**Product**
A hand-keyed, self-centring three-jaw lathe chuck of the 160 mm class.

**Who needs it, and why**
Small workshops and serious home machinists. They change between bar, rings and discs all day and want one chuck that centres each of them.

**Volume, price and maker**
- 5,000 a year; a middle-priced product.
- We are a machine-tool accessory firm with machining, gear cutting and grinding. Suppliers cover castings, forgings, sheet metal, powder metal, plastics, heat treatment and fasteners.

**Work it must hold**
- Bars of 4 to 55 mm, bores of 55 to 140 mm, discs up to 145 mm.
- No second full set of jaws to buy. Users must be able to fit gripping faces cut to their own work.
- A 40 mm bar passes through the chuck itself.

**Clamping**
- Total grip of at least 18 kN with 80 Nm at the key (400 N at each end of a 200 mm bar).
- Grip stays when the key is removed.
- 25 mm of jaw travel in 20 key turns or fewer.
- A key position within a third of a spindle turn.
- Run-out on a ground test bar: 0.08 mm or less.

**Limits**
- Body 160 mm across.
- Spindle shoulder to jaw tips: 160 mm at most.
- Swing of the jaws at the sizes above: 220 mm at most.
- Mass ready to mount: 12 kg at most.

**Must fit**
- Key: 10 mm square.
- Mounting plates already in use: rear recess 130 x 5 mm, three M8 on a 142 mm circle.
- Sold ready for a 1-1/2 in-8 UN spindle nose with a plain 38.1 mm register, 8 mm long, at its shoulder.

**Duty and environment**
- Up to 3,000 r/min behind the lathe's guard.
- Chips, coolant and oil; about 20 clampings a day for ten years.
- The owner can open and clean it with hand tools.

# The design

## What the key has to do

The brief asks for 18 kN from 80 Nm. I size the drive for 88 Nm, a tenth more, and each jaw for 7.2 kN.

- **Tipping.** A ring held on the jaws' foremost step is about 63 mm in front of the teeth that drive the jaw: 7.2 kN x 63 mm = 450 Nm per jaw.
- **Speed.** A 0.56 kg jaw with its centre of mass 50 mm out pulls 0.56 x 314² x 0.05 = 2.8 kN outward at 3,000 r/min. That comes off the grip on a bar.
- **Body.** The rim runs at 25 m/s. As a plain ring it sees 7,200 x 25² = 4.5 MPa, so speed does not rule out iron.

## One spiral for three jaws

A flat spiral on a ring moves all three jaws equally. The ring balances the three jaw forces within itself.

| Choice | Alternative | Sized at the limit | Result |
|---|---|---|---|
| Bevel pinions turn the scroll | Bar straight into the scroll | Same scroll torque is 80 x 5.1 = 408 Nm; 400 N at each end needs a 1 m bar | Pinions |
| 5.1:1 | 7:1 | 8/7 = 1.14 mm a key turn, so 22 turns for 25 mm | Too slow |
| 5.1:1 | 3:1 | Grip falls to 3/5.1, from about 20 to 12 kN | Too weak |
| Scroll centred on a 70 mm hub | Centred on its rim | 8.8 kN of gear force at friction 0.15 costs 46 Nm on the hub, 82 Nm at the rim | Hub |
| Pinion held at both ends | Journal in the wall only | Inner edge of the journal takes 17.7 kN, against about 5 kN at each support | Both ends |
| Master jaws with bolted top jaws | One-piece jaws, two sets | Every special face needs another toothed, ground jaw | Two-piece |

The spiral has 8 mm pitch and three turns. Its thread is 3.75 mm thick and 4 mm high. At its smallest mean radius, 36.5 mm, the lead angle is atan(8 / 229) = 2.0°. Even a friction of 0.1 gives 5.7°, so the scroll locks itself.

Every size asked for can be held with three teeth bearing under each jaw. At 2.4 kN a tooth, the thread's root sees about 2,400 x 2.25 / (20 x 3.75² / 6) = 115 MPa. With a ring on the foremost step, friction of 0.15 in the slots raises that to about 180 MPa.

## Getting 88 Nm through a 28 mm hole

The pinion enters from the rim, so its teeth must pass the 28 mm journal bore. Ten teeth of module 2 at mid-face measure 27.6 mm over the outer end. The scroll has 51 teeth. As 51 divides by three, all three pinions mesh alike.

At 10 mm pitch radius, 88 Nm makes 8.8 kN of tooth force. The mesh pushes the scroll forward with 5.2 kN, onto the cavity floor. It pushes the pinion outward with 1.0 kN, onto a 4.8 mm pin lying in the journal's groove. The 12 mm pilot carries about 5.0 kN. At its fillet that is 5,000 x 10.3 / 167 = about 310 MPa.

Three pinions cost more than one, but put a socket every 120°.

## Keeping the jaws square

Each slot is 20 mm wide, with a 3 x 10 mm rib on each side. With a 55 mm bar, 52 mm of master jaw is still in the slot. The tipping moment becomes about 450 / 0.035 = 13 kN at each end, or 82 MPa mean on the ribs. Play is 0.03 mm in width and in rib height.

The master jaws' teeth are staggered by a third of the pitch. One, two or three dots pair each jaw with its slot.

The top jaw follows the American tongue-and-groove pattern (12.7 mm key, screws 38.1 mm apart), with M10 screws, so users can make faces to a known joint. Its key is central, so it turns end for end for discs. The noses meet at 2.5 mm across and still squeeze a 4 mm bar.

Wound too far, the jaws would run off the spiral, and a jaw on its last tooth could fly out at speed. So each master jaw has a 5 mm thick ear on either side, just above the chuck's face, and each ear meets the head of an M8 screw sunk 4 mm into the body. That halts the jaws at 35.5 mm of travel; two teeth bear under every jaw up to 37 mm. The screws come out with a hex key for cleaning, and the instructions have them back in before the spindle turns. A user's own top jaw keeps its cross key within 25 mm, clear of the heads.

At friction 0.15 a full pull on the key puts 21.6 x 180 / 115 = about 34 kN on the scroll's thread. If one jaw met its stops first and took it all, each ear's root would see 17,000 x 9.5 / 269 = about 600 MPa, and the thread's root 17,000 x 2.25 / 47 = about 810 MPa. Less friction means more force, so the stops need a load test with a full pull on a freshly greased chuck. Before release the ears and the scroll must also be given core strengths above these stresses, and the iron behind each screw head, 2.9 mm thick at the rim's chamfer and 4.4 mm below it, has to be worked out.

## Back end

The cover closes the cavity and backs the scroll. The back plate centres in the 130 mm recess with 0.02 mm of play and bears on the ring outside it. Its 4 mm spigot stays 1 mm clear of the recess floor.

## Materials and processes at 5,000 a year

| Piece | Material | Process | What it asks of the shape |
|---|---|---|---|
| Body | GJL-300 | Sand cast, stress relieved, turned, milled, ground | Slots open at both ends; hub and recess finished in one chucking |
| Scroll | 42CrMo4 | Forged, turned, milled, hardened, ground | 4.25 mm groove for the cutter; blunt spiral ends |
| Pinion | 20MnCr5 | Turned from bar, broached, milled, case hardened, ground, blackened | Room under the socket; neck behind the teeth |
| Retaining pin | 23MnB4 | Headed, slotted, thread rolled, hardened, blackened | Thread larger than the shank |
| Cover, back plate | GJL-300 | Sand cast, turned, drilled; cover also milled | Plain turned faces |
| Master jaws | 20MnCr5 | Forged, milled, case hardened, ground | Through grooves; ears 0.5 mm above the ground sides; threads kept soft |
| Top jaw | C45 | Drop forged, milled, induction hardened, ground | Reliefs beside the key |

Iron is cheap to cast into this body and takes the rib pressure: about 165 MPa at its peak, twice the mean, against a compressive strength near 960. A steel body would buy speed that the brief does not need.

**Bought:** three M10 x 30 and three M10 x 20 jaw screws, three M5 x 12 cover screws, six M8 x 12 stop screws, three M8 x 25 mounting screws.

## Order of assembly

1. Grease the parts and lower the scroll over the hub, spiral first.
2. Push in the pinions from the rim; screw in their pins from behind.
3. Screw on the cover.
4. Wind in master jaws 1, 2 and 3, each in the slot with its dots, until their ears are past the stop screws' holes; screw in the six stop screws.
5. Bolt on the top jaws and grind their gripping faces as a set, under preload.
6. Bolt on the back plate.

## Check against the brief

| Target | Verdict |
|---|---|
| Bars 4–55, bores 55–140, discs to 145 mm | Met: 3–71, 48–160 and to 165 mm with two teeth or more bearing |
| No second jaw set; own faces | Met: top jaws reverse and unbolt |
| 40 mm bar through the chuck | Met: 45 mm. The supplied plate's 38.1 mm thread passes less |
| 18 kN at 80 Nm | To be tested: estimated 20 kN at friction 0.15, but only about 14.5 kN at 0.18. Either the grease is shown to keep friction down to 0.15, or the ratio must rise toward the 6.4:1 that 20 turns allow |
| Grip stays without the key | Met: 2.0° lead angle |
| 25 mm in 20 turns | Met: 16 turns |
| Key within a third of a turn | Met: at most 60° away |
| Run-out 0.08 mm | To be tested |
| Body 160 mm | Met |
| 160 mm shoulder to tips | Met: 145 mm |
| 220 mm swing | Met: about 195 mm |
| 12 kg | Estimated 10 to 11 kg; to be weighed |
| Key, recess and spindle fits | Met: 10.2 mm square socket; 130 x 5 mm recess, three M8 on 142 mm; 1-1/2 in-8 thread with a 38.12 mm register, 8 mm long |
| 3,000 r/min | Missed until the chuck can be locked on its spindle. Grip at speed is to be tested: the jaws lose about 2.8 kN each on a 40 mm bar |
| Ten years' duty in chips, coolant and oil | To be tested over 20 x 365 x 10 = 73,000 clampings; fatigue at the pilot's fillet and the thread's root is still to be worked out |
| Cleaning with hand tools | Met: with the stop screws out, the jaws wind out; with the back plate off, cover and pins come out from behind and the pinions through the rim |
| Middle price | Not costed |

A trade-off I accept:

- **No seals.** Only close fits and the cover keep chips from the gears.

Two hazards I don't accept, though the model that follows still has them:

- **Gear flanks.** They are the tightest point: an estimated 2,770 MPa at worst at 88 Nm, against first yield near 2,950. They need a load test. As 6% on an estimate is too little to rely on, the load's spread along the teeth and the hardness of both flanks must be settled first.

- **Screwed spindle.** Hard braking or reverse running can loosen the chuck. Before release the back plate needs a lock on the spindle nose, proved by braking and reversing from 3,000 r/min and by run-out measured with it tight. Still to be worked out are the torque that it must hold, and how it grips the nose's thread or its 8 mm register without marking them or pushing the plate off centre.

design.py (build123d, millimetres) builds the pieces and their assembly, and ends with product, the parts list, where each made piece names the folder of its shop programs. Its other words: bodies: what moves as one, the first standing still; joints: a tree, each at 0 in the pose drawn; stops: copies that meet at the end of a range; couples: gears, screws, belts and cables; order: each copy with the way it comes from, and how far; show: about six seconds of the product at work; stands: false if it is held, hung or bolted down; mounted: what a wall, door or bench holds; part_of: the larger machine; yearly: how many are made in a year; spec: the ratings, loads, sizes and flows of such a product; tolerances: datums, sizes and fits that matter, by piece.

FILE: design.py
"""160 mm plain-back three-jaw scroll chuck with reversible top jaws and a threaded back plate."""
from math import acos, asin, atan, cos, degrees, hypot, pi, radians, sin, tan

from build123d import *

# Body, scroll, cover and back plate: z is the spindle axis, z = 0 the chuck's face.

# Body
BODY_D, BODY_L, BORE_D = 160, 65, 45
RIM_CHAMFER, EDGE = 1.5, 1
SLOTS = (0, 120, 240)
SLOT_W, SLOT_DEPTH = 20, 25
RIB_GAP, RIB_TOP, RIB_BOTTOM = 14, -5, -15
PLAY, PINION_PLAY, REGISTER_PLAY = 0.03, 0.05, 0.02  # scroll and jaws; pinions; the back plate's two centring fits
CAVITY_D, CAVITY_FLOOR, SCROLL_BORE, HUB_END = 125, -20, 70, -54
HUB_D = SCROLL_BORE - PLAY
DOT_D, DOT_PITCH, SLOT_DOTS, JAW_DOTS = 2, 3, 64, 62  # one, two or three dots pair each master jaw with its slot
RECESS_D, RECESS_DEPTH, MOUNT_CIRCLE = 130, 5, 142  # plain chuck 160, three M8
MOUNT_M, MOUNT_L, COVER_M, COVER_L, COVER_CIRCLE = 8, 25, 5, 12, 58
PITCH = {5: 0.8, 6: 1, 8: 1.25, 10: 1.5}  # metric coarse threads
MOUNT_TAP, COVER_TAP, PIN_TAP = 16, 11, 14.5  # thread depths

# Bevel pinions; their z runs outward from the spindle axis
PINIONS = (60, 180, 300)
PINION_Z, JOURNAL_D, PINION_END = -43, 28, 79.4
SQUARE, SOCKET_MOUTH, SOCKET_TURN = 10, 16, 45  # socket for a standard chuck key with a 10 mm square
SOCKET_W, SOCKET_R, SOCKET_DEPTH, SOCKET_DRILL, SOCKET_DRILL_DEPTH = SQUARE + 0.2, 0.8, 12, 10.5, 14
PILOT_D, PILOT_FILLET, PILOT_END, PILOT_FLOOR, TOE, HEEL, NECK_D, NECK_L = 12, 1.5, 25.5, 24.5, 42, 60, 18, 3
PIN_U, PIN_V, PIN_M, PIN_D, PIN_L, PIN_THREAD = 71, 12.5, 6, 4.8, 31, 9.5  # retaining pin, tightened under its head
PIN_HEAD_D, PIN_HEAD_H, PIN_NECK_D, PIN_NECK_L, PIN_SLOT_W, PIN_SLOT_DEPTH = 8.5, 2.5, 5.35, 1.5, 1.2, 1.2
PIN_COUNTERBORE, PIN_SEAT, PIN_MOUTH, PIN_MOUTH_DEPTH, PIN_HOLE_DEPTH, GROOVE_W, GROOVE_D = 9, 3, 6.6, 5, 36, 5, 19.5

# Straight bevel gears, 5.1 to 1; addenda and thicknesses in modules
PINION_TEETH, SCROLL_TEETH = 10, 51  # module 2 at mid-face
PRESSURE_ANGLE, ROOT_R = 31, 0.75  # as a 60 degree cutter leaves it along the scroll's sloping roots
PINION_ADDENDUM, SCROLL_ADDENDUM, PINION_TOOTH, BACKLASH = 0.85, 0.85, 1.55, 0.12
PINION_FLANK = 0.65  # how far the involute reaches below the pitch cone
PINION_GAPS = [(k + 0.5) * 360 / PINION_TEETH - SOCKET_TURN for k in range(PINION_TEETH)]
PINION_CONE = atan(PINION_TEETH / SCROLL_TEETH)
MODULE_ANGLE = 2 / hypot(PINION_TEETH, SCROLL_TEETH)  # one module, seen from the apex
PINION_TIP = tan(PINION_CONE + PINION_ADDENDUM * MODULE_ANGLE)  # slopes of the tip cones
SCROLL_TIP = tan(PINION_CONE - SCROLL_ADDENDUM * MODULE_ANGLE)
SCROLL_ROOT = PINION_CONE + MODULE_ANGLE * (PINION_TOOTH + BACKLASH) / 2 / tan(radians(PRESSURE_ANGLE))  # where a gap's flanks would meet

# Scroll
SCROLL_D, SCROLL_FACE, SCROLL_BACK, SCROLL_FILLET = 124, CAVITY_FLOOR - 0.05, -32.5, 0.8
LEAD, THREAD_W, THREAD_H, THREAD_FILLET = 8, 3.75, 4, 0.5  # the lead angle of 2 degrees at most locks the jaws
SPIRAL_R, SPIRAL_FROM, SPIRAL_TO, SPIRAL_STEP = 33.5, 135, 1215, 45  # three turns, thick to both ends; SPIRAL_R is their middle at angle 0, under slot 1

# Top jaw: x runs outward from the nose, z = 0 is the joint face
NOSE_R, JOINT_Z = 2.4, 6
STROKE = 34  # bars of 3 to 71 on the noses, to 165 with the top jaws reversed, bores of 48 to 160; two teeth or more bear
JAW_L, JAW_W, BEVEL, JAW_CHAMFER = 69, 25, 30, 0.8
NOSE_W = 4.3  # the bevels meet at 2.5 across, so that the smallest bar is still squeezed
NOSE_TAPER = 0.03  # the nose falls back toward its foot by what the jaw tips in its slot under load
STEPS = (20, 30, 40)
RISERS = ((44.5, 48), (21.5, 30))  # crest and radius of the faces that grip
LANDS = ((57.5, 400), (35.8, 45))  # likewise, the edges of the raised seats before them
RISER_GROOVE_W, RISER_GROOVE_DEPTH, RISER_GROOVE_PITCH, TROUGH_W, TROUGH_OFF = 2.5, 1.2, 4.5, 2, 0.4
SERRATION_DEPTH, SERRATION_PITCH = 1.5, 6
JAW_SERRATIONS = [STEPS[-1] - k * SERRATION_PITCH for k in range(1, 6)]
# American standard tongue and groove joint of 6 in two-piece jaws, but with M10 screws for its 3/8 in
KEY_X, KEY_W, KEY_H, RELIEF_W, RELIEF_DEPTH = JAW_L / 2, 12.7, 3, 6.5, 1.8
TONGUE_W, TONGUE_H, JOINT_CLEAR, JOINT_PLAY, SCREW_SPAN = 7.95, 3.2, 1.1, 0.03, 38.1
JAW_M, JAW_HOLE, COUNTERBORE = 10, 10.5, 17
SCREW_XS = (KEY_X - SCREW_SPAN / 2, KEY_X + SCREW_SPAN / 2)
SCREW_SEATS, SCREW_LS = (17.5, 7.5), (30, 20)

# Master jaws: x as on the top jaw, z as on the body
MASTER_NOSE, MASTER_END, MASTER_W, NECK_W, GROOVE_CHAMFER = 0.5, 64.5, SLOT_W - PLAY, RIB_GAP - 0.4, 0.25
MASTER_SERRATIONS = [5 - k * SERRATION_PITCH for k in range(4)]
TOOTH_ROOT, TOOTH_TIP, TOOTH_W, JAW_TEETH = CAVITY_FLOOR + THREAD_FILLET, SCROLL_FACE - THREAD_H + THREAD_FILLET, 4, 7
TOOTH_OUT_R, TOOTH_IN_R = 32, 66  # crescents clear the spiral's tightest and flattest turns
TOOTH_Y = LEAD / (2 * pi)  # the spiral is square to the slot on this line
MASTER_TAP, RUN_OUT_W, RUN_OUT_DEPTH = 15.5, 2.65, 0.4  # below the joint face

# Jaw stops: two ears on each master jaw meet the heads of screws sunk into the body's face
OPEN = 35.5  # the jaws' travel when they meet; two teeth bear under every jaw up to 37
STOP_X, STOP_Y, STOP_SEAT, STOP_M, STOP_L, STOP_TAP = 66, 19.5, 4, 8, 12, 14  # clear of the top jaws' cross keys
STOP_HEAD, STOP_BORE = 13, 13.5
EAR_W, EAR_END, EAR_FROM, EAR_TO = 46, 23, 0.5, 5.5

# Cover
COVER_D, COVER_BACK = CAVITY_D - 0.4, RECESS_DEPTH - BODY_L
SKIRT_D, SKIRT_BORE, SKIRT_END, NOTCH_W = 80, SCROLL_BORE + 0.2, SCROLL_BACK - 0.15, PILOT_D + 2
NOTCH_FLOOR, COVER_HOLE, COVER_COUNTERBORE, COVER_SEAT = PINION_Z - NOTCH_W / 2, 5.5, 10, COVER_BACK + 3
POCKET_W, POCKET_R, POCKET_FLOOR = 20, 54, COVER_BACK + 2.5

# Back plate, bolted on as the chuck is used
FLANGE_T, MOUNT_HOLE = 12, 8.5
SPIGOT_D, SPIGOT_H, BOSS_D, BOSS_L, BOSS_FILLET = RECESS_D - REGISTER_PLAY, 4, 65, 22, 3  # the spigot is turned to suit its own chuck's recess
SPINDLE_D, SPINDLE_PITCH, REGISTER_L = 38.1, 25.4 / 8, 8  # 1-1/2 in-8 UN spindle nose
REGISTER_D = SPINDLE_D + REGISTER_PLAY
FLANGE_BACK, PLATE_FRONT = -BODY_L - FLANGE_T, SPIGOT_H - BODY_L
PLATE_BACK = FLANGE_BACK - BOSS_L

UP = (Align.CENTER, Align.CENTER, Align.MIN)
DOWN = (Align.CENTER, Align.CENTER, Align.MAX)
NOSE_FACE = Plane((0, 0, STEPS[-1]), z_dir=(-STEPS[-1], 0, -NOSE_TAPER))


def polar(r, angle):
    return Vector(r * cos(radians(angle)), r * sin(radians(angle)))


def radial(angle):
    """The frame of a pinion: its origin is the apex of the gear cones."""
    return Plane((0, 0, PINION_Z), x_dir=(0, 0, 1), z_dir=polar(1, angle))


def from_behind(circle, z):
    """Three places behind the slots for screws that point forward."""
    return [Rot(0, 0, angle) * Pos(circle / 2, 0, z) * Rot(180, 0, 0) for angle in SLOTS]


PIN_HOLES = [Rot(0, 0, angle) * Pos(PIN_U, PIN_V, -BODY_L) * Rot(180, 0, 0) for angle in PINIONS]
STOP_PLACES = [Rot(0, 0, angle) * Pos(STOP_X, side * STOP_Y, -STOP_SEAT) for angle in SLOTS for side in (-1, 1)]


def core_depth(m, depth):
    """How deep a thread's core hole is drilled."""
    return depth + 2.5 * PITCH[m]


def tapped_hole(m, depth, drilled=None):
    """A blind tapped hole from z = 0 down, with its core hole and drill point."""
    core, drilled = round(m - PITCH[m] + 0.01, 1) / 2, drilled or core_depth(m, depth)
    with BuildPart(mode=Mode.PRIVATE) as hole:
        with BuildSketch(Plane.XZ):
            Polygon((0, 0), (0, -drilled - 0.6 * core), (core, -drilled), (core, -depth), (m / 2, -depth), (m / 2, 0), align=None)
        revolve(axis=Axis.Z)
    return hole.part


def pinion_flank(points=9):
    """One side of a pinion's tooth gap, from root to tip, 1 mm from the apex: a spherical involute."""
    base = asin(sin(PINION_CONE) * cos(radians(PRESSURE_ANGLE)))

    def involute(cone):
        roll = acos(cos(cone) / cos(base))
        return roll / sin(base) - atan(tan(roll) / sin(base))

    start = (pi - PINION_TOOTH) / PINION_TEETH - involute(PINION_CONE)
    lowest = PINION_CONE - PINION_FLANK * MODULE_ANGLE
    cones = [lowest + (atan(PINION_TIP) - lowest) * k / (points - 1) for k in range(points)]
    return [polar(tan(cone), degrees(start + involute(cone))) for cone in cones]


def spiral_r(angle):
    return SPIRAL_R + LEAD * angle / 360


def spiral_arcs(offset, start=SPIRAL_FROM, end=SPIRAL_TO):
    """The spiral as tangent arcs (centre, radius, first angle), offset outward from the thread's middle."""
    centres = LEAD * SPIRAL_STEP / 360 / (2 * sin(radians(SPIRAL_STEP / 2)))
    return [(polar(centres, a + SPIRAL_STEP / 2 + 90), spiral_r(a + SPIRAL_STEP / 2) + offset, a) for a in range(start, end, SPIRAL_STEP)]


def tooth_xs(number):
    """The middles of a master jaw's teeth: each jaw's lie a third of the lead further out."""
    first = spiral_r(SLOTS[number - 1]) - 3.5 * LEAD - NOSE_R
    return [first + k * LEAD for k in range(JAW_TEETH)]


def bevel_x(width):
    return (width - NOSE_W) / 2 * tan(radians(BEVEL))


def serrations(nose, heights):
    """90 degree grooves across a jaw's nose."""
    with BuildPart(mode=Mode.PRIVATE) as grooves:
        with BuildSketch(Plane.XZ):
            with Locations([(nose, z) for z in heights]):
                RegularPolygon(SERRATION_DEPTH, 4)
        extrude(amount=JAW_W / 2, both=True)
    return grooves.part


def dot_places(number, x):
    return [Pos(x, (k - (number - 1) / 2) * DOT_PITCH) for k in range(number)]


def make_body():
    r, bore = BODY_D / 2, BORE_D / 2
    with BuildPart() as body:
        with BuildSketch(Plane.XZ) as section:
            Polygon((bore, 0), (bore, HUB_END), (HUB_D / 2, HUB_END), (HUB_D / 2, CAVITY_FLOOR), (CAVITY_D / 2, CAVITY_FLOOR),
                    (CAVITY_D / 2, COVER_BACK), (RECESS_D / 2, COVER_BACK), (RECESS_D / 2, -BODY_L), (r, -BODY_L), (r, 0), align=None)
            chamfer(section.vertices().group_by(Axis.Y)[-1].sort_by(Axis.X)[0], EDGE)
            chamfer(section.vertices().group_by(Axis.Y)[-1].sort_by(Axis.X)[-1], RIM_CHAMFER)
            chamfer(section.vertices().group_by(Axis.Y)[0], EDGE / 2)
            chamfer(section.vertices().sort_by_distance((HUB_D / 2, HUB_END))[0], EDGE)  # leads the scroll on
        revolve(axis=Axis.Z)
        for number, angle in enumerate(SLOTS, 1):  # ribbed jaw slots
            with BuildSketch(Plane.YZ.rotated((0, 0, angle))):
                with Locations((0, -SLOT_DEPTH / 2)):
                    Rectangle(SLOT_W, SLOT_DEPTH)
                with Locations((0, (RIB_TOP + RIB_BOTTOM) / 2)):
                    Rectangle(SLOT_W, RIB_TOP - RIB_BOTTOM, mode=Mode.SUBTRACT)
                    Rectangle(RIB_GAP, RIB_TOP - RIB_BOTTOM)
            extrude(amount=r, mode=Mode.SUBTRACT)
            with Locations([Rot(0, 0, angle) * Pos(0, 0, -SLOT_DEPTH) * place for place in dot_places(number, SLOT_DOTS)]):
                Cone(0, DOT_D / 2, DOT_D / 2, align=DOWN, mode=Mode.SUBTRACT)
        for angle in PINIONS:  # journal seats in the wall, pilot seats in the hub
            with Locations(radial(angle).offset(r)):
                Cylinder(JOURNAL_D / 2, r - TOE, align=DOWN, mode=Mode.SUBTRACT)
                Cylinder(PILOT_D / 2, r - PILOT_FLOOR, align=DOWN, mode=Mode.SUBTRACT)
        with Locations(PIN_HOLES):
            add(tapped_hole(PIN_M, PIN_TAP, PIN_HOLE_DEPTH), mode=Mode.SUBTRACT)
            CounterBoreHole(PIN_MOUTH / 2, PIN_COUNTERBORE / 2, PIN_SEAT, PIN_MOUTH_DEPTH)
        with Locations(from_behind(MOUNT_CIRCLE, -BODY_L)):
            add(tapped_hole(MOUNT_M, MOUNT_TAP), mode=Mode.SUBTRACT)
        with Locations(STOP_PLACES):  # the counterbores back the stop screws' heads
            add(tapped_hole(STOP_M, STOP_TAP), mode=Mode.SUBTRACT)
            Cylinder(STOP_BORE / 2, STOP_SEAT, align=UP, mode=Mode.SUBTRACT)
        with Locations(from_behind(COVER_CIRCLE, HUB_END)):
            add(tapped_hole(COVER_M, COVER_TAP), mode=Mode.SUBTRACT)
    return body.part


def make_scroll():
    r, bore, toe = SCROLL_D / 2, SCROLL_BORE / 2, TOE - 0.5
    root_line = Plane((0, 0, PINION_Z), x_dir=(0, 1, 0), z_dir=(cos(SCROLL_ROOT), 0, sin(SCROLL_ROOT)))
    with BuildPart() as gap:  # a vee with a round root, which deepens toward the rim
        with BuildSketch(root_line.offset(toe - 2)) as vee:
            depth = r * (tan(SCROLL_ROOT) - SCROLL_TIP) + 0.5
            half = depth * tan(radians(PRESSURE_ANGLE))
            Polygon((0, 0), (-half, -depth), (half, -depth), align=None)
            fillet(vee.vertices().sort_by(Axis.Y)[-1], ROOT_R)
        extrude(amount=r - toe + 6)
    with BuildPart() as scroll:
        with BuildSketch(Plane.XZ) as section:
            Polygon((bore, SCROLL_FACE), (bore, SCROLL_BACK), (toe, SCROLL_BACK), (toe, PINION_Z + toe * SCROLL_TIP),
                    (r, PINION_Z + r * SCROLL_TIP), (r, SCROLL_FACE), align=None)
            fillet(section.vertices().sort_by_distance((toe, SCROLL_BACK))[0], SCROLL_FILLET)
            chamfer(section.vertices().sort_by_distance((bore, SCROLL_FACE))[0], EDGE / 2)
        revolve(axis=Axis.Z)
        with PolarLocations(0, SCROLL_TEETH, PINIONS[0]):
            add(gap.part, mode=Mode.SUBTRACT)
        with BuildSketch(Plane.XY.offset(SCROLL_FACE)):  # the thread is left standing; it ends blunt at bore and rim
            Circle(r + LEAD)
            with BuildLine():
                inner, outer = ([CenterArc(*arc, SPIRAL_STEP) for arc in spiral_arcs(side * THREAD_W / 2)] for side in (-1, 1))
                Line(inner[0] @ 0, outer[0] @ 0)
                Line(inner[-1] @ 1, outer[-1] @ 1)
            make_face(mode=Mode.SUBTRACT)
        groove = extrude(amount=-THREAD_H, mode=Mode.PRIVATE)
        add(groove.fillet(THREAD_FILLET, groove.faces().sort_by(Axis.Z)[0].inner_wires()[0].edges()), mode=Mode.SUBTRACT)
    return scroll.part


def make_pinion():
    r, pilot, groove = (JOURNAL_D - PINION_PLAY) / 2, (PILOT_D - PINION_PLAY) / 2, GROOVE_D / 2
    with BuildPart() as gap:  # tapers toward the apex
        for z in (TOE - PILOT_FILLET, HEEL + 1):
            with BuildSketch(Plane.XY.offset(z)):
                with BuildLine():
                    left = Spline([point * z for point in pinion_flank()])
                    right = Spline([(point.X * z, -point.Y * z) for point in pinion_flank()])
                    TangentArc(left @ 0, right @ 0, tangent=-(left % 0))
                    Polyline(left @ 1, (left @ 1) * 1.2, (right @ 1) * 1.2, right @ 1)
                make_face()
        loft()
    with BuildPart() as pinion:
        with BuildSketch(Plane.XZ) as section:
            Polygon((0, PILOT_END), (pilot, PILOT_END), (pilot, TOE), (TOE * PINION_TIP, TOE), (HEEL * PINION_TIP, HEEL), (NECK_D / 2, HEEL),
                    (NECK_D / 2, HEEL + NECK_L), (r, HEEL + NECK_L), (r, PINION_END), (0, PINION_END), align=None)
            chamfer([*section.vertices().group_by(Axis.X)[-1], section.vertices().sort_by_distance((pilot, PILOT_END))[0]], EDGE / 2)
            fillet(section.vertices().sort_by_distance((pilot, TOE))[0], PILOT_FILLET)
            with Locations((groove, PIN_U)):  # groove for the retaining pin
                Rectangle(r, GROOVE_W, align=(Align.MIN, Align.CENTER), mode=Mode.SUBTRACT)
        revolve(axis=Axis.Z)
        with PolarLocations(0, PINION_TEETH, PINION_GAPS[0]):
            add(gap.part, mode=Mode.SUBTRACT)
        with Locations((0, 0, PINION_END)):
            CounterSinkHole(SOCKET_DRILL / 2, SOCKET_MOUTH / 2, SOCKET_DRILL_DEPTH, 90)
        with BuildSketch(Plane.XY.offset(PINION_END)):
            RectangleRounded(SOCKET_W, SOCKET_W, SOCKET_R)
        extrude(amount=-SOCKET_DEPTH, mode=Mode.SUBTRACT)
    return pinion.part


def make_retaining_pin():
    with BuildPart() as pin:
        Cylinder(PIN_HEAD_D / 2, PIN_HEAD_H, align=UP)
        Cylinder(PIN_NECK_D / 2, PIN_NECK_L, align=DOWN)
        with Locations((0, 0, -PIN_NECK_L)):
            Cylinder(PIN_M / 2, PIN_THREAD - PIN_NECK_L, align=DOWN)
        Cylinder(PIN_D / 2, PIN_L, align=DOWN)
        ends = pin.edges().filter_by(GeomType.CIRCLE).group_by(Axis.Z)
        chamfer(ends[0] + ends[-1], EDGE / 2)
        with Locations((0, 0, PIN_HEAD_H)):
            Box(PIN_HEAD_D, PIN_SLOT_W, PIN_SLOT_DEPTH, align=DOWN, mode=Mode.SUBTRACT)
    return pin.part


def make_cover():
    r, skirt, bore = COVER_D / 2, SKIRT_D / 2, BORE_D / 2
    with BuildPart() as cover:
        with BuildSketch(Plane.XZ):  # the skirt backs the scroll
            Polygon((bore, COVER_BACK), (r, COVER_BACK), (r, HUB_END), (skirt, HUB_END), (skirt, SKIRT_END),
                    (SKIRT_BORE / 2, SKIRT_END), (SKIRT_BORE / 2, HUB_END), (bore, HUB_END), align=None)
        revolve(axis=Axis.Z)
        with BuildSketch(Plane.XY.offset(NOTCH_FLOOR)):  # reliefs over the pinions' pilots
            with PolarLocations(skirt, len(PINIONS), PINIONS[0]):
                Rectangle(skirt / 2, NOTCH_W)
        extrude(amount=SKIRT_END - NOTCH_FLOOR, mode=Mode.SUBTRACT)
        with BuildSketch(Plane.XY.offset(POCKET_FLOOR)):  # and over their teeth
            with PolarLocations(r, len(PINIONS), PINIONS[0]):
                SlotCenterToCenter(2 * (r - POCKET_R), POCKET_W)
        extrude(amount=HUB_END - POCKET_FLOOR, mode=Mode.SUBTRACT)
        with Locations(from_behind(COVER_CIRCLE, COVER_BACK)):
            CounterBoreHole(COVER_HOLE / 2, COVER_COUNTERBORE / 2, COVER_SEAT - COVER_BACK, HUB_END - COVER_BACK)
    return cover.part


def make_master_jaw(number):
    half, shoulder = MASTER_W / 2, MASTER_NOSE + bevel_x(MASTER_W)
    with BuildPart() as jaw:
        with BuildSketch(Plane.XY.offset(TOOTH_ROOT)):
            with Locations((MASTER_END, 0)):
                Rectangle(MASTER_END + LEAD, MASTER_W, align=(Align.MAX, Align.CENTER))
        extrude(amount=JOINT_Z - TOOTH_ROOT)
        with BuildSketch(Plane.XY.offset(JOINT_Z)):  # tongue
            Rectangle(MASTER_END, TONGUE_W - JOINT_PLAY, align=(Align.MIN, Align.CENTER))
        extrude(amount=TONGUE_H)
        for x in tooth_xs(number):  # crescent teeth
            with BuildSketch(Plane.XY.offset(TOOTH_TIP)):
                with Locations((x, 0)):
                    Rectangle(LEAD, MASTER_W)
                with Locations((x + TOOTH_W / 2 - TOOTH_OUT_R, TOOTH_Y)):
                    Circle(TOOTH_OUT_R, mode=Mode.INTERSECT)
                with Locations((x - TOOTH_W / 2 - TOOTH_IN_R, TOOTH_Y)):
                    Circle(TOOTH_IN_R, mode=Mode.SUBTRACT)
            extrude(amount=TOOTH_ROOT - TOOTH_TIP)
        fillet(jaw.edges().filter_by(GeomType.CIRCLE).group_by(Axis.Z)[-1], THREAD_FILLET)
        with BuildSketch():  # bevelled nose
            Polygon((MASTER_NOSE, NOSE_W / 2), (MASTER_NOSE, -NOSE_W / 2), (shoulder, -half), (MASTER_END, -half), (MASTER_END, half),
                    (shoulder, half), align=None)
        extrude(amount=SLOT_DEPTH, both=True, mode=Mode.INTERSECT)
        with BuildSketch(Plane.XY.offset(EAR_FROM)):  # ears, hollowed to suit the stop screws' heads
            tip = MASTER_NOSE + bevel_x(EAR_W)
            Polygon((shoulder, half), (shoulder, -half), (tip, -EAR_W / 2), (EAR_END, -EAR_W / 2), (EAR_END, EAR_W / 2),
                    (tip, EAR_W / 2), align=None)
            with Locations([(STOP_X - NOSE_R - OPEN + (STOP_BORE - STOP_HEAD) / 2, side * STOP_Y) for side in (-1, 1)]):
                Circle(STOP_BORE / 2, mode=Mode.SUBTRACT)
        extrude(amount=EAR_TO - EAR_FROM)
        with BuildSketch(Plane.YZ):  # grooves for the slot's ribs
            with Locations([(side * half, (RIB_TOP + RIB_BOTTOM) / 2) for side in (-1, 1)]):
                Rectangle(MASTER_W - NECK_W, RIB_TOP - RIB_BOTTOM + PLAY)
                with GridLocations(0, RIB_TOP - RIB_BOTTOM + PLAY, 1, 2):
                    RegularPolygon(GROOVE_CHAMFER, 4)
        extrude(amount=MASTER_END, mode=Mode.SUBTRACT)
        with Locations([(MASTER_END / 2, side * (TONGUE_W - JOINT_PLAY + RUN_OUT_W) / 2, JOINT_Z) for side in (-1, 1)]):  # run-outs for the grinding wheel
            Box(MASTER_END, RUN_OUT_W, RUN_OUT_DEPTH, align=DOWN, mode=Mode.SUBTRACT)
        with Locations((KEY_X, 0, JOINT_Z - KEY_H - JOINT_CLEAR)):  # cross slot
            Box(KEY_W, SLOT_W, SLOT_W, align=UP, mode=Mode.SUBTRACT)
        with Locations([(x, 0, JOINT_Z + TONGUE_H) for x in SCREW_XS]):
            add(tapped_hole(JAW_M, TONGUE_H + MASTER_TAP), mode=Mode.SUBTRACT)
        add(serrations(MASTER_NOSE, MASTER_SERRATIONS), mode=Mode.SUBTRACT)
        with Locations([Pos(0, 0, TOOTH_ROOT) * place for place in dot_places(number, JAW_DOTS)]):
            Cone(DOT_D / 2, 0, DOT_D / 2, align=UP, mode=Mode.SUBTRACT)
    return jaw.part


def make_master_jaw_1():
    return make_master_jaw(1)


def make_master_jaw_2():
    return make_master_jaw(2)


def make_master_jaw_3():
    return make_master_jaw(3)


def jaw_outline(width=JAW_W):
    """The top jaw in plan, anticlockwise from the nose."""
    side = [(0, NOSE_W / 2), (bevel_x(width), width / 2), (JAW_L - bevel_x(width), width / 2), (JAW_L, NOSE_W / 2)]
    return [(x, -y) for x, y in side] + side[::-1]


def make_top_jaw():
    levels = [(STEPS[0], None), (STEPS[0] + JAW_CHAMFER, LANDS[0]), (STEPS[1], RISERS[0]), (STEPS[1] + JAW_CHAMFER, LANDS[1]), (STEPS[2], RISERS[1])]
    with BuildPart() as jaw:
        for height, arc in levels:
            with BuildPart() as level:
                with BuildSketch():
                    Polygon(*jaw_outline(), align=None)
                    if arc:
                        with Locations((arc[0] - arc[1], 0)):
                            Circle(arc[1], mode=Mode.INTERSECT)
                extrude(amount=height)
                chamfer(level.edges().group_by(Axis.Z)[-1], JAW_CHAMFER)
        for step, (crest, r) in zip(STEPS, RISERS):  # two grooves in each riser, a trough at its foot
            with BuildSketch(Plane.XZ):
                with Locations([(crest - RISER_GROOVE_DEPTH, step + JAW_CHAMFER + k * RISER_GROOVE_PITCH) for k in (0, 1)]):
                    Rectangle(RISER_GROOVE_DEPTH + TROUGH_W, RISER_GROOVE_W, align=Align.MIN)
                with Locations((crest + TROUGH_OFF, step)):
                    Rectangle(TROUGH_W, JAW_CHAMFER, align=Align.MIN)
            revolve(axis=Axis((crest - r, 0, 0), (0, 0, 1)), mode=Mode.SUBTRACT)
        with Locations((KEY_X, 0)):
            Box(KEY_W + 2 * RELIEF_W, JAW_W, RELIEF_DEPTH, align=UP, mode=Mode.SUBTRACT)
        with Locations((KEY_X, 0, -KEY_H)):  # cross key
            Box(KEY_W - JOINT_PLAY, JAW_W, KEY_H + RELIEF_DEPTH, align=UP)
        with Locations((JAW_L / 2, 0, TONGUE_H + JOINT_CLEAR)):  # groove for the tongue
            Box(JAW_L, TONGUE_W, JAW_W, align=DOWN, mode=Mode.SUBTRACT)
        for x, seat in zip(SCREW_XS, SCREW_SEATS):
            with Locations((x, 0, STEPS[-1])):
                CounterBoreHole(JAW_HOLE / 2, COUNTERBORE / 2, STEPS[-1] - seat)
        add(serrations(0, JAW_SERRATIONS), mode=Mode.SUBTRACT)
        split(bisect_by=NOSE_FACE, keep=Keep.BOTTOM)
    return jaw.part


def make_back_plate():
    r, boss, spigot = BODY_D / 2, BOSS_D / 2, SPIGOT_D / 2
    with BuildPart() as plate:
        with BuildSketch(Plane.XZ) as section:
            Polygon((0, PLATE_BACK), (boss, PLATE_BACK), (boss, FLANGE_BACK), (r, FLANGE_BACK), (r, -BODY_L), (spigot, -BODY_L),
                    (spigot, PLATE_FRONT), (0, PLATE_FRONT), align=None)
            corners = section.vertices().group_by(Axis.X)
            chamfer([*corners[-1], corners[1].sort_by(Axis.Y)[0], corners[2].sort_by(Axis.Y)[-1]], EDGE / 2)
            fillet(section.vertices().sort_by_distance((boss, FLANGE_BACK))[0], BOSS_FILLET)
        revolve(axis=Axis.Z)
        with Locations(Pos(0, 0, PLATE_BACK) * Rot(180, 0, 0)):
            CounterBoreHole(SPINDLE_D / 2, REGISTER_D / 2, REGISTER_L)
        chamfer(plate.faces().sort_by(Axis.Z)[0].inner_wires()[0].edges(), EDGE)
        with Locations(from_behind(MOUNT_CIRCLE, FLANGE_BACK)):
            Hole(MOUNT_HOLE / 2)
    return plate.part


def make_cap_screw(m, length):
    """ISO 4762; the origin is under the head."""
    head, socket = {8: (13, 6), 10: (16, 8)}[m]
    with BuildPart() as screw:
        Cylinder(head / 2, m, align=UP)
        chamfer(screw.edges().sort_by(Axis.Z)[-1], 0.09 * m)
        Cylinder(m / 2, length, align=DOWN)
        chamfer(screw.edges().sort_by(Axis.Z)[0], 0.6)
        with BuildSketch(Plane.XY.offset(m)):
            RegularPolygon(socket / 2, 6, major_radius=False, rotation=30)
        extrude(amount=-0.55 * m, mode=Mode.SUBTRACT)
    return screw.part


def make_cover_screw():
    """ISO 7380 M5; the origin is under the head."""
    head, height, rim, crown, socket = 9.5, 2.75, 0.4, 3.8, 3
    with BuildPart() as screw:
        with BuildSketch(Plane.XZ):
            with BuildLine():
                Polyline((crown / 2, height), (0, height), (0, -COVER_L), (COVER_M / 2, -COVER_L), (COVER_M / 2, 0), (head / 2, 0), (head / 2, rim))
                RadiusArc((crown / 2, height), (head / 2, rim), head / 2)
            make_face()
        revolve(axis=Axis.Z)
        chamfer(screw.edges().sort_by(Axis.Z)[0], 0.6)
        with BuildSketch(Plane.XY.offset(height)):
            RegularPolygon(socket / 2, 6, major_radius=False)
        extrude(amount=-0.6 * height, mode=Mode.SUBTRACT)
    return screw.part


CHUCK = Location((0, 0, BODY_D / 2), (90, 0, 0))  # axis level, face toward -y

if __name__ == "__main__":
    masters = [CHUCK * Rot(0, 0, angle) * Pos(NOSE_R, 0, 0) for angle in SLOTS]
    tops = [place * Pos(0, 0, JOINT_Z) for place in masters]
    pinion, pin, top_jaw = make_pinion(), make_retaining_pin(), make_top_jaw()
    long_screw, short_screw = (make_cap_screw(JAW_M, length) for length in SCREW_LS)
    cover_screw, mount_screw = make_cover_screw(), make_cap_screw(MOUNT_M, MOUNT_L)
    stop_screw = make_cap_screw(STOP_M, STOP_L)
    assembly = Compound(children=[
        CHUCK * make_body(),  # Body-1
        CHUCK * make_scroll(),  # Scroll-1
        *[CHUCK * radial(angle).location * Rot(0, 0, SOCKET_TURN) * pinion for angle in PINIONS],  # Pinion
        *[CHUCK * place * Pos(0, 0, -PIN_SEAT) * pin for place in PIN_HOLES],  # Retaining pin
        CHUCK * make_cover(),  # Cover-1
        *[CHUCK * place * cover_screw for place in from_behind(COVER_CIRCLE, COVER_SEAT)],  # Cover screw
        masters[0] * make_master_jaw_1(),  # Master jaw 1-1
        masters[1] * make_master_jaw_2(),  # Master jaw 2-1
        masters[2] * make_master_jaw_3(),  # Master jaw 3-1
        *[CHUCK * place * stop_screw for place in STOP_PLACES],  # Stop screw
        *[place * top_jaw for place in tops],  # Top jaw
        *[place * Pos(SCREW_XS[0], 0, SCREW_SEATS[0]) * long_screw for place in tops],  # Long jaw screw
        *[place * Pos(SCREW_XS[1], 0, SCREW_SEATS[1]) * short_screw for place in tops],  # Short jaw screw
        CHUCK * make_back_plate(),  # Back plate-1
        *[CHUCK * place * mount_screw for place in from_behind(MOUNT_CIRCLE, FLANGE_BACK)],  # Mounting screw
    ])


def outward(angle):
    return [cos(radians(angle)), 0, sin(radians(angle))]


def three(name):
    return [f"{name}-{n}" for n in (1, 2, 3)]


def thread(male, d, pitch, start, end):
    return {"male": male, "d": d, "pitch": pitch, "from": list(start), "to": list(end)}


AXIS, FRONT, BEHIND = [0, -PINION_Z, BODY_D / 2], [0, -1, 0], [0, 1, 0]
RATIO = SCROLL_TEETH / PINION_TEETH
KEY_TURN = 360 * RATIO / LEAD  # degrees of the key for 1 mm of the jaws
SHUT = NOSE_W / 2 * tan(radians(BEVEL)) - NOSE_R
IRON = "cast iron GJL-300"

product = {
    "name": "160 mm three-jaw scroll chuck",
    "yearly": 5000,
    "part_of": "lathe",
    "pieces": {
        "Body": {"folder": "body", "material": IRON, "finish": "steel",
                 "threads": [thread(False, PIN_M, PITCH[PIN_M], *((p * Pos(0, 0, -z)).position for z in (PIN_MOUTH_DEPTH, PIN_TAP))) for p in PIN_HOLES]},
        "Scroll": {"folder": "scroll", "material": "alloy steel 42CrMo4", "finish": "steel"},
        "Pinion": {"folder": "pinion", "material": "case-hardening steel 20MnCr5", "finish": "blackened steel"},
        "Retaining pin": {"folder": "retaining_pin", "material": "bolt steel 23MnB4", "finish": "blackened steel",
                          "threads": [thread(True, PIN_M, PITCH[PIN_M], (0, 0, -PIN_NECK_L), (0, 0, -PIN_THREAD))]},
        "Cover": {"folder": "cover", "material": IRON, "finish": "steel"},
        **{f"Master jaw {n}": {"folder": f"master_jaw_{n}", "material": "case-hardening steel 20MnCr5", "finish": "steel"} for n in (1, 2, 3)},
        "Top jaw": {"folder": "top_jaw", "material": "steel C45", "finish": "steel"},
        "Back plate": {"folder": "back_plate", "material": IRON, "finish": "steel"},
        "Long jaw screw": {"bought": f"ISO4762 M{JAW_M}x{SCREW_LS[0]}", "finish": "blackened steel"},
        "Short jaw screw": {"bought": f"ISO4762 M{JAW_M}x{SCREW_LS[1]}", "finish": "blackened steel"},
        "Cover screw": {"bought": f"ISO7380 M{COVER_M}x{COVER_L}", "finish": "blackened steel"},
        "Stop screw": {"bought": f"ISO4762 M{STOP_M}x{STOP_L}", "finish": "blackened steel"},
        "Mounting screw": {"bought": f"ISO4762 M{MOUNT_M}x{MOUNT_L}", "finish": "blackened steel"},
    },
    "bodies": {
        "body": ["Body-1"],
        "scroll": ["Scroll-1"],
        **{f"pinion {n}": [f"Pinion-{n}"] for n in (1, 2, 3)},
        **{f"jaw {n}": [f"Master jaw {n}-1", f"Top jaw-{n}", f"Long jaw screw-{n}", f"Short jaw screw-{n}"] for n in (1, 2, 3)},
    },
    "joints": [
        # The ranges end at the stop screws; only with these out do the jaws run off the spiral and come out
        *[{"name": f"pinion {n}", "type": "hinge", "on": "body", "moves": f"pinion {n}", "at": AXIS, "axis": outward(angle),
           **({"range": [SHUT * KEY_TURN, OPEN * KEY_TURN]} if n == 2 else {})} for n, angle in enumerate(PINIONS, 1)],
        {"name": "scroll", "type": "hinge", "on": "body", "moves": "scroll", "at": AXIS, "axis": FRONT},
        *[{"name": f"jaw {n}", "type": "slide", "on": "body", "moves": f"jaw {n}", "at": [0, 0, BODY_D / 2], "axis": outward(angle),
           "range": [SHUT, OPEN]} for n, angle in enumerate(SLOTS, 1)],
    ],
    "couples": [
        {"follows": "scroll", "drive": "pinion 2", "ratio": -1 / RATIO, "between": ["Scroll-1", "Pinion-2"]},
        *[{"follows": f"pinion {n}", "drive": "scroll", "ratio": -RATIO, "between": [f"Pinion-{n}", "Scroll-1"]} for n in (1, 3)],
        *[{"follows": f"jaw {n}", "drive": "scroll", "ratio": -LEAD / 360, "between": [f"Master jaw {n}-1", "Scroll-1"]} for n in (1, 2, 3)],
    ],
    "stops": [{"joint": "pinion 2", "at": SHUT * KEY_TURN, "between": ["Top jaw-1", "Top jaw-2"]},
              {"joint": "pinion 2", "at": OPEN * KEY_TURN, "between": ["Master jaw 1-1", "Stop screw-1"]}],
    "order": [
        {"put": ["Body-1"]},
        {"put": ["Scroll-1"], "from": BEHIND, "travel": 50},
        *[{"put": [f"Pinion-{n}"], "from": outward(angle), "travel": 60} for n, angle in enumerate(PINIONS, 1)],
        {"put": three("Retaining pin"), "from": BEHIND, "travel": 40},
        {"put": ["Cover-1"], "from": BEHIND, "travel": 40},
        {"put": three("Cover screw"), "from": BEHIND, "travel": 30},
        # The turning scroll draws the master jaws in, each in the slot with its dots
        *[{"put": [f"Master jaw {n}-1"], "from": outward(angle), "travel": 85} for n, angle in enumerate(SLOTS, 1)],
        {"put": [f"Stop screw-{n}" for n in range(1, len(STOP_PLACES) + 1)], "from": FRONT, "travel": 30},
        {"put": three("Top jaw"), "from": FRONT, "travel": 15},
        {"put": three("Long jaw screw") + three("Short jaw screw"), "from": FRONT, "travel": 60},
        {"put": ["Back plate-1"], "from": BEHIND, "travel": 15},
        {"put": three("Mounting screw"), "from": BEHIND, "travel": 50},
    ],
    "show": [{"move": {"pinion 2": 24 * KEY_TURN}, "seconds": 3}, {"move": {"pinion 2": 0}, "seconds": 3}],
    "stands": False,
    "mounted": ["Back plate-1"],
    # The hub centres the scroll; it is finished in one chucking with the recess
    "tolerances": {"Body": {"datums": [[0, MOUNT_CIRCLE / 2, -BODY_L], [0, RECESS_D / 2, RECESS_DEPTH / 2 - BODY_L], [-PIN_U, 0, PINION_Z - JOURNAL_D / 2]],
                            "features": [{"at": [0, HUB_D / 2, SCROLL_BACK], "size": "h6", "position": 0.03}]}},
    "spec": {
        "mates": [["Body-1", "plain chuck 160"], ["Back plate-1", "1-1/2-8 UN"]],
        "size": [BODY_D, JOINT_Z + STEPS[-1] - PLATE_BACK, BODY_D],
        "grams": 10000,
        "work": [{"drive": "pinion 2", "by": "hand", "out": "jaw 1", "travel": STROKE, "newtons": 7200}],  # 21.6 kN of grip in all
        "loads": [{"joint": "pinion 2", "newton_metres": 88}],
    },
}
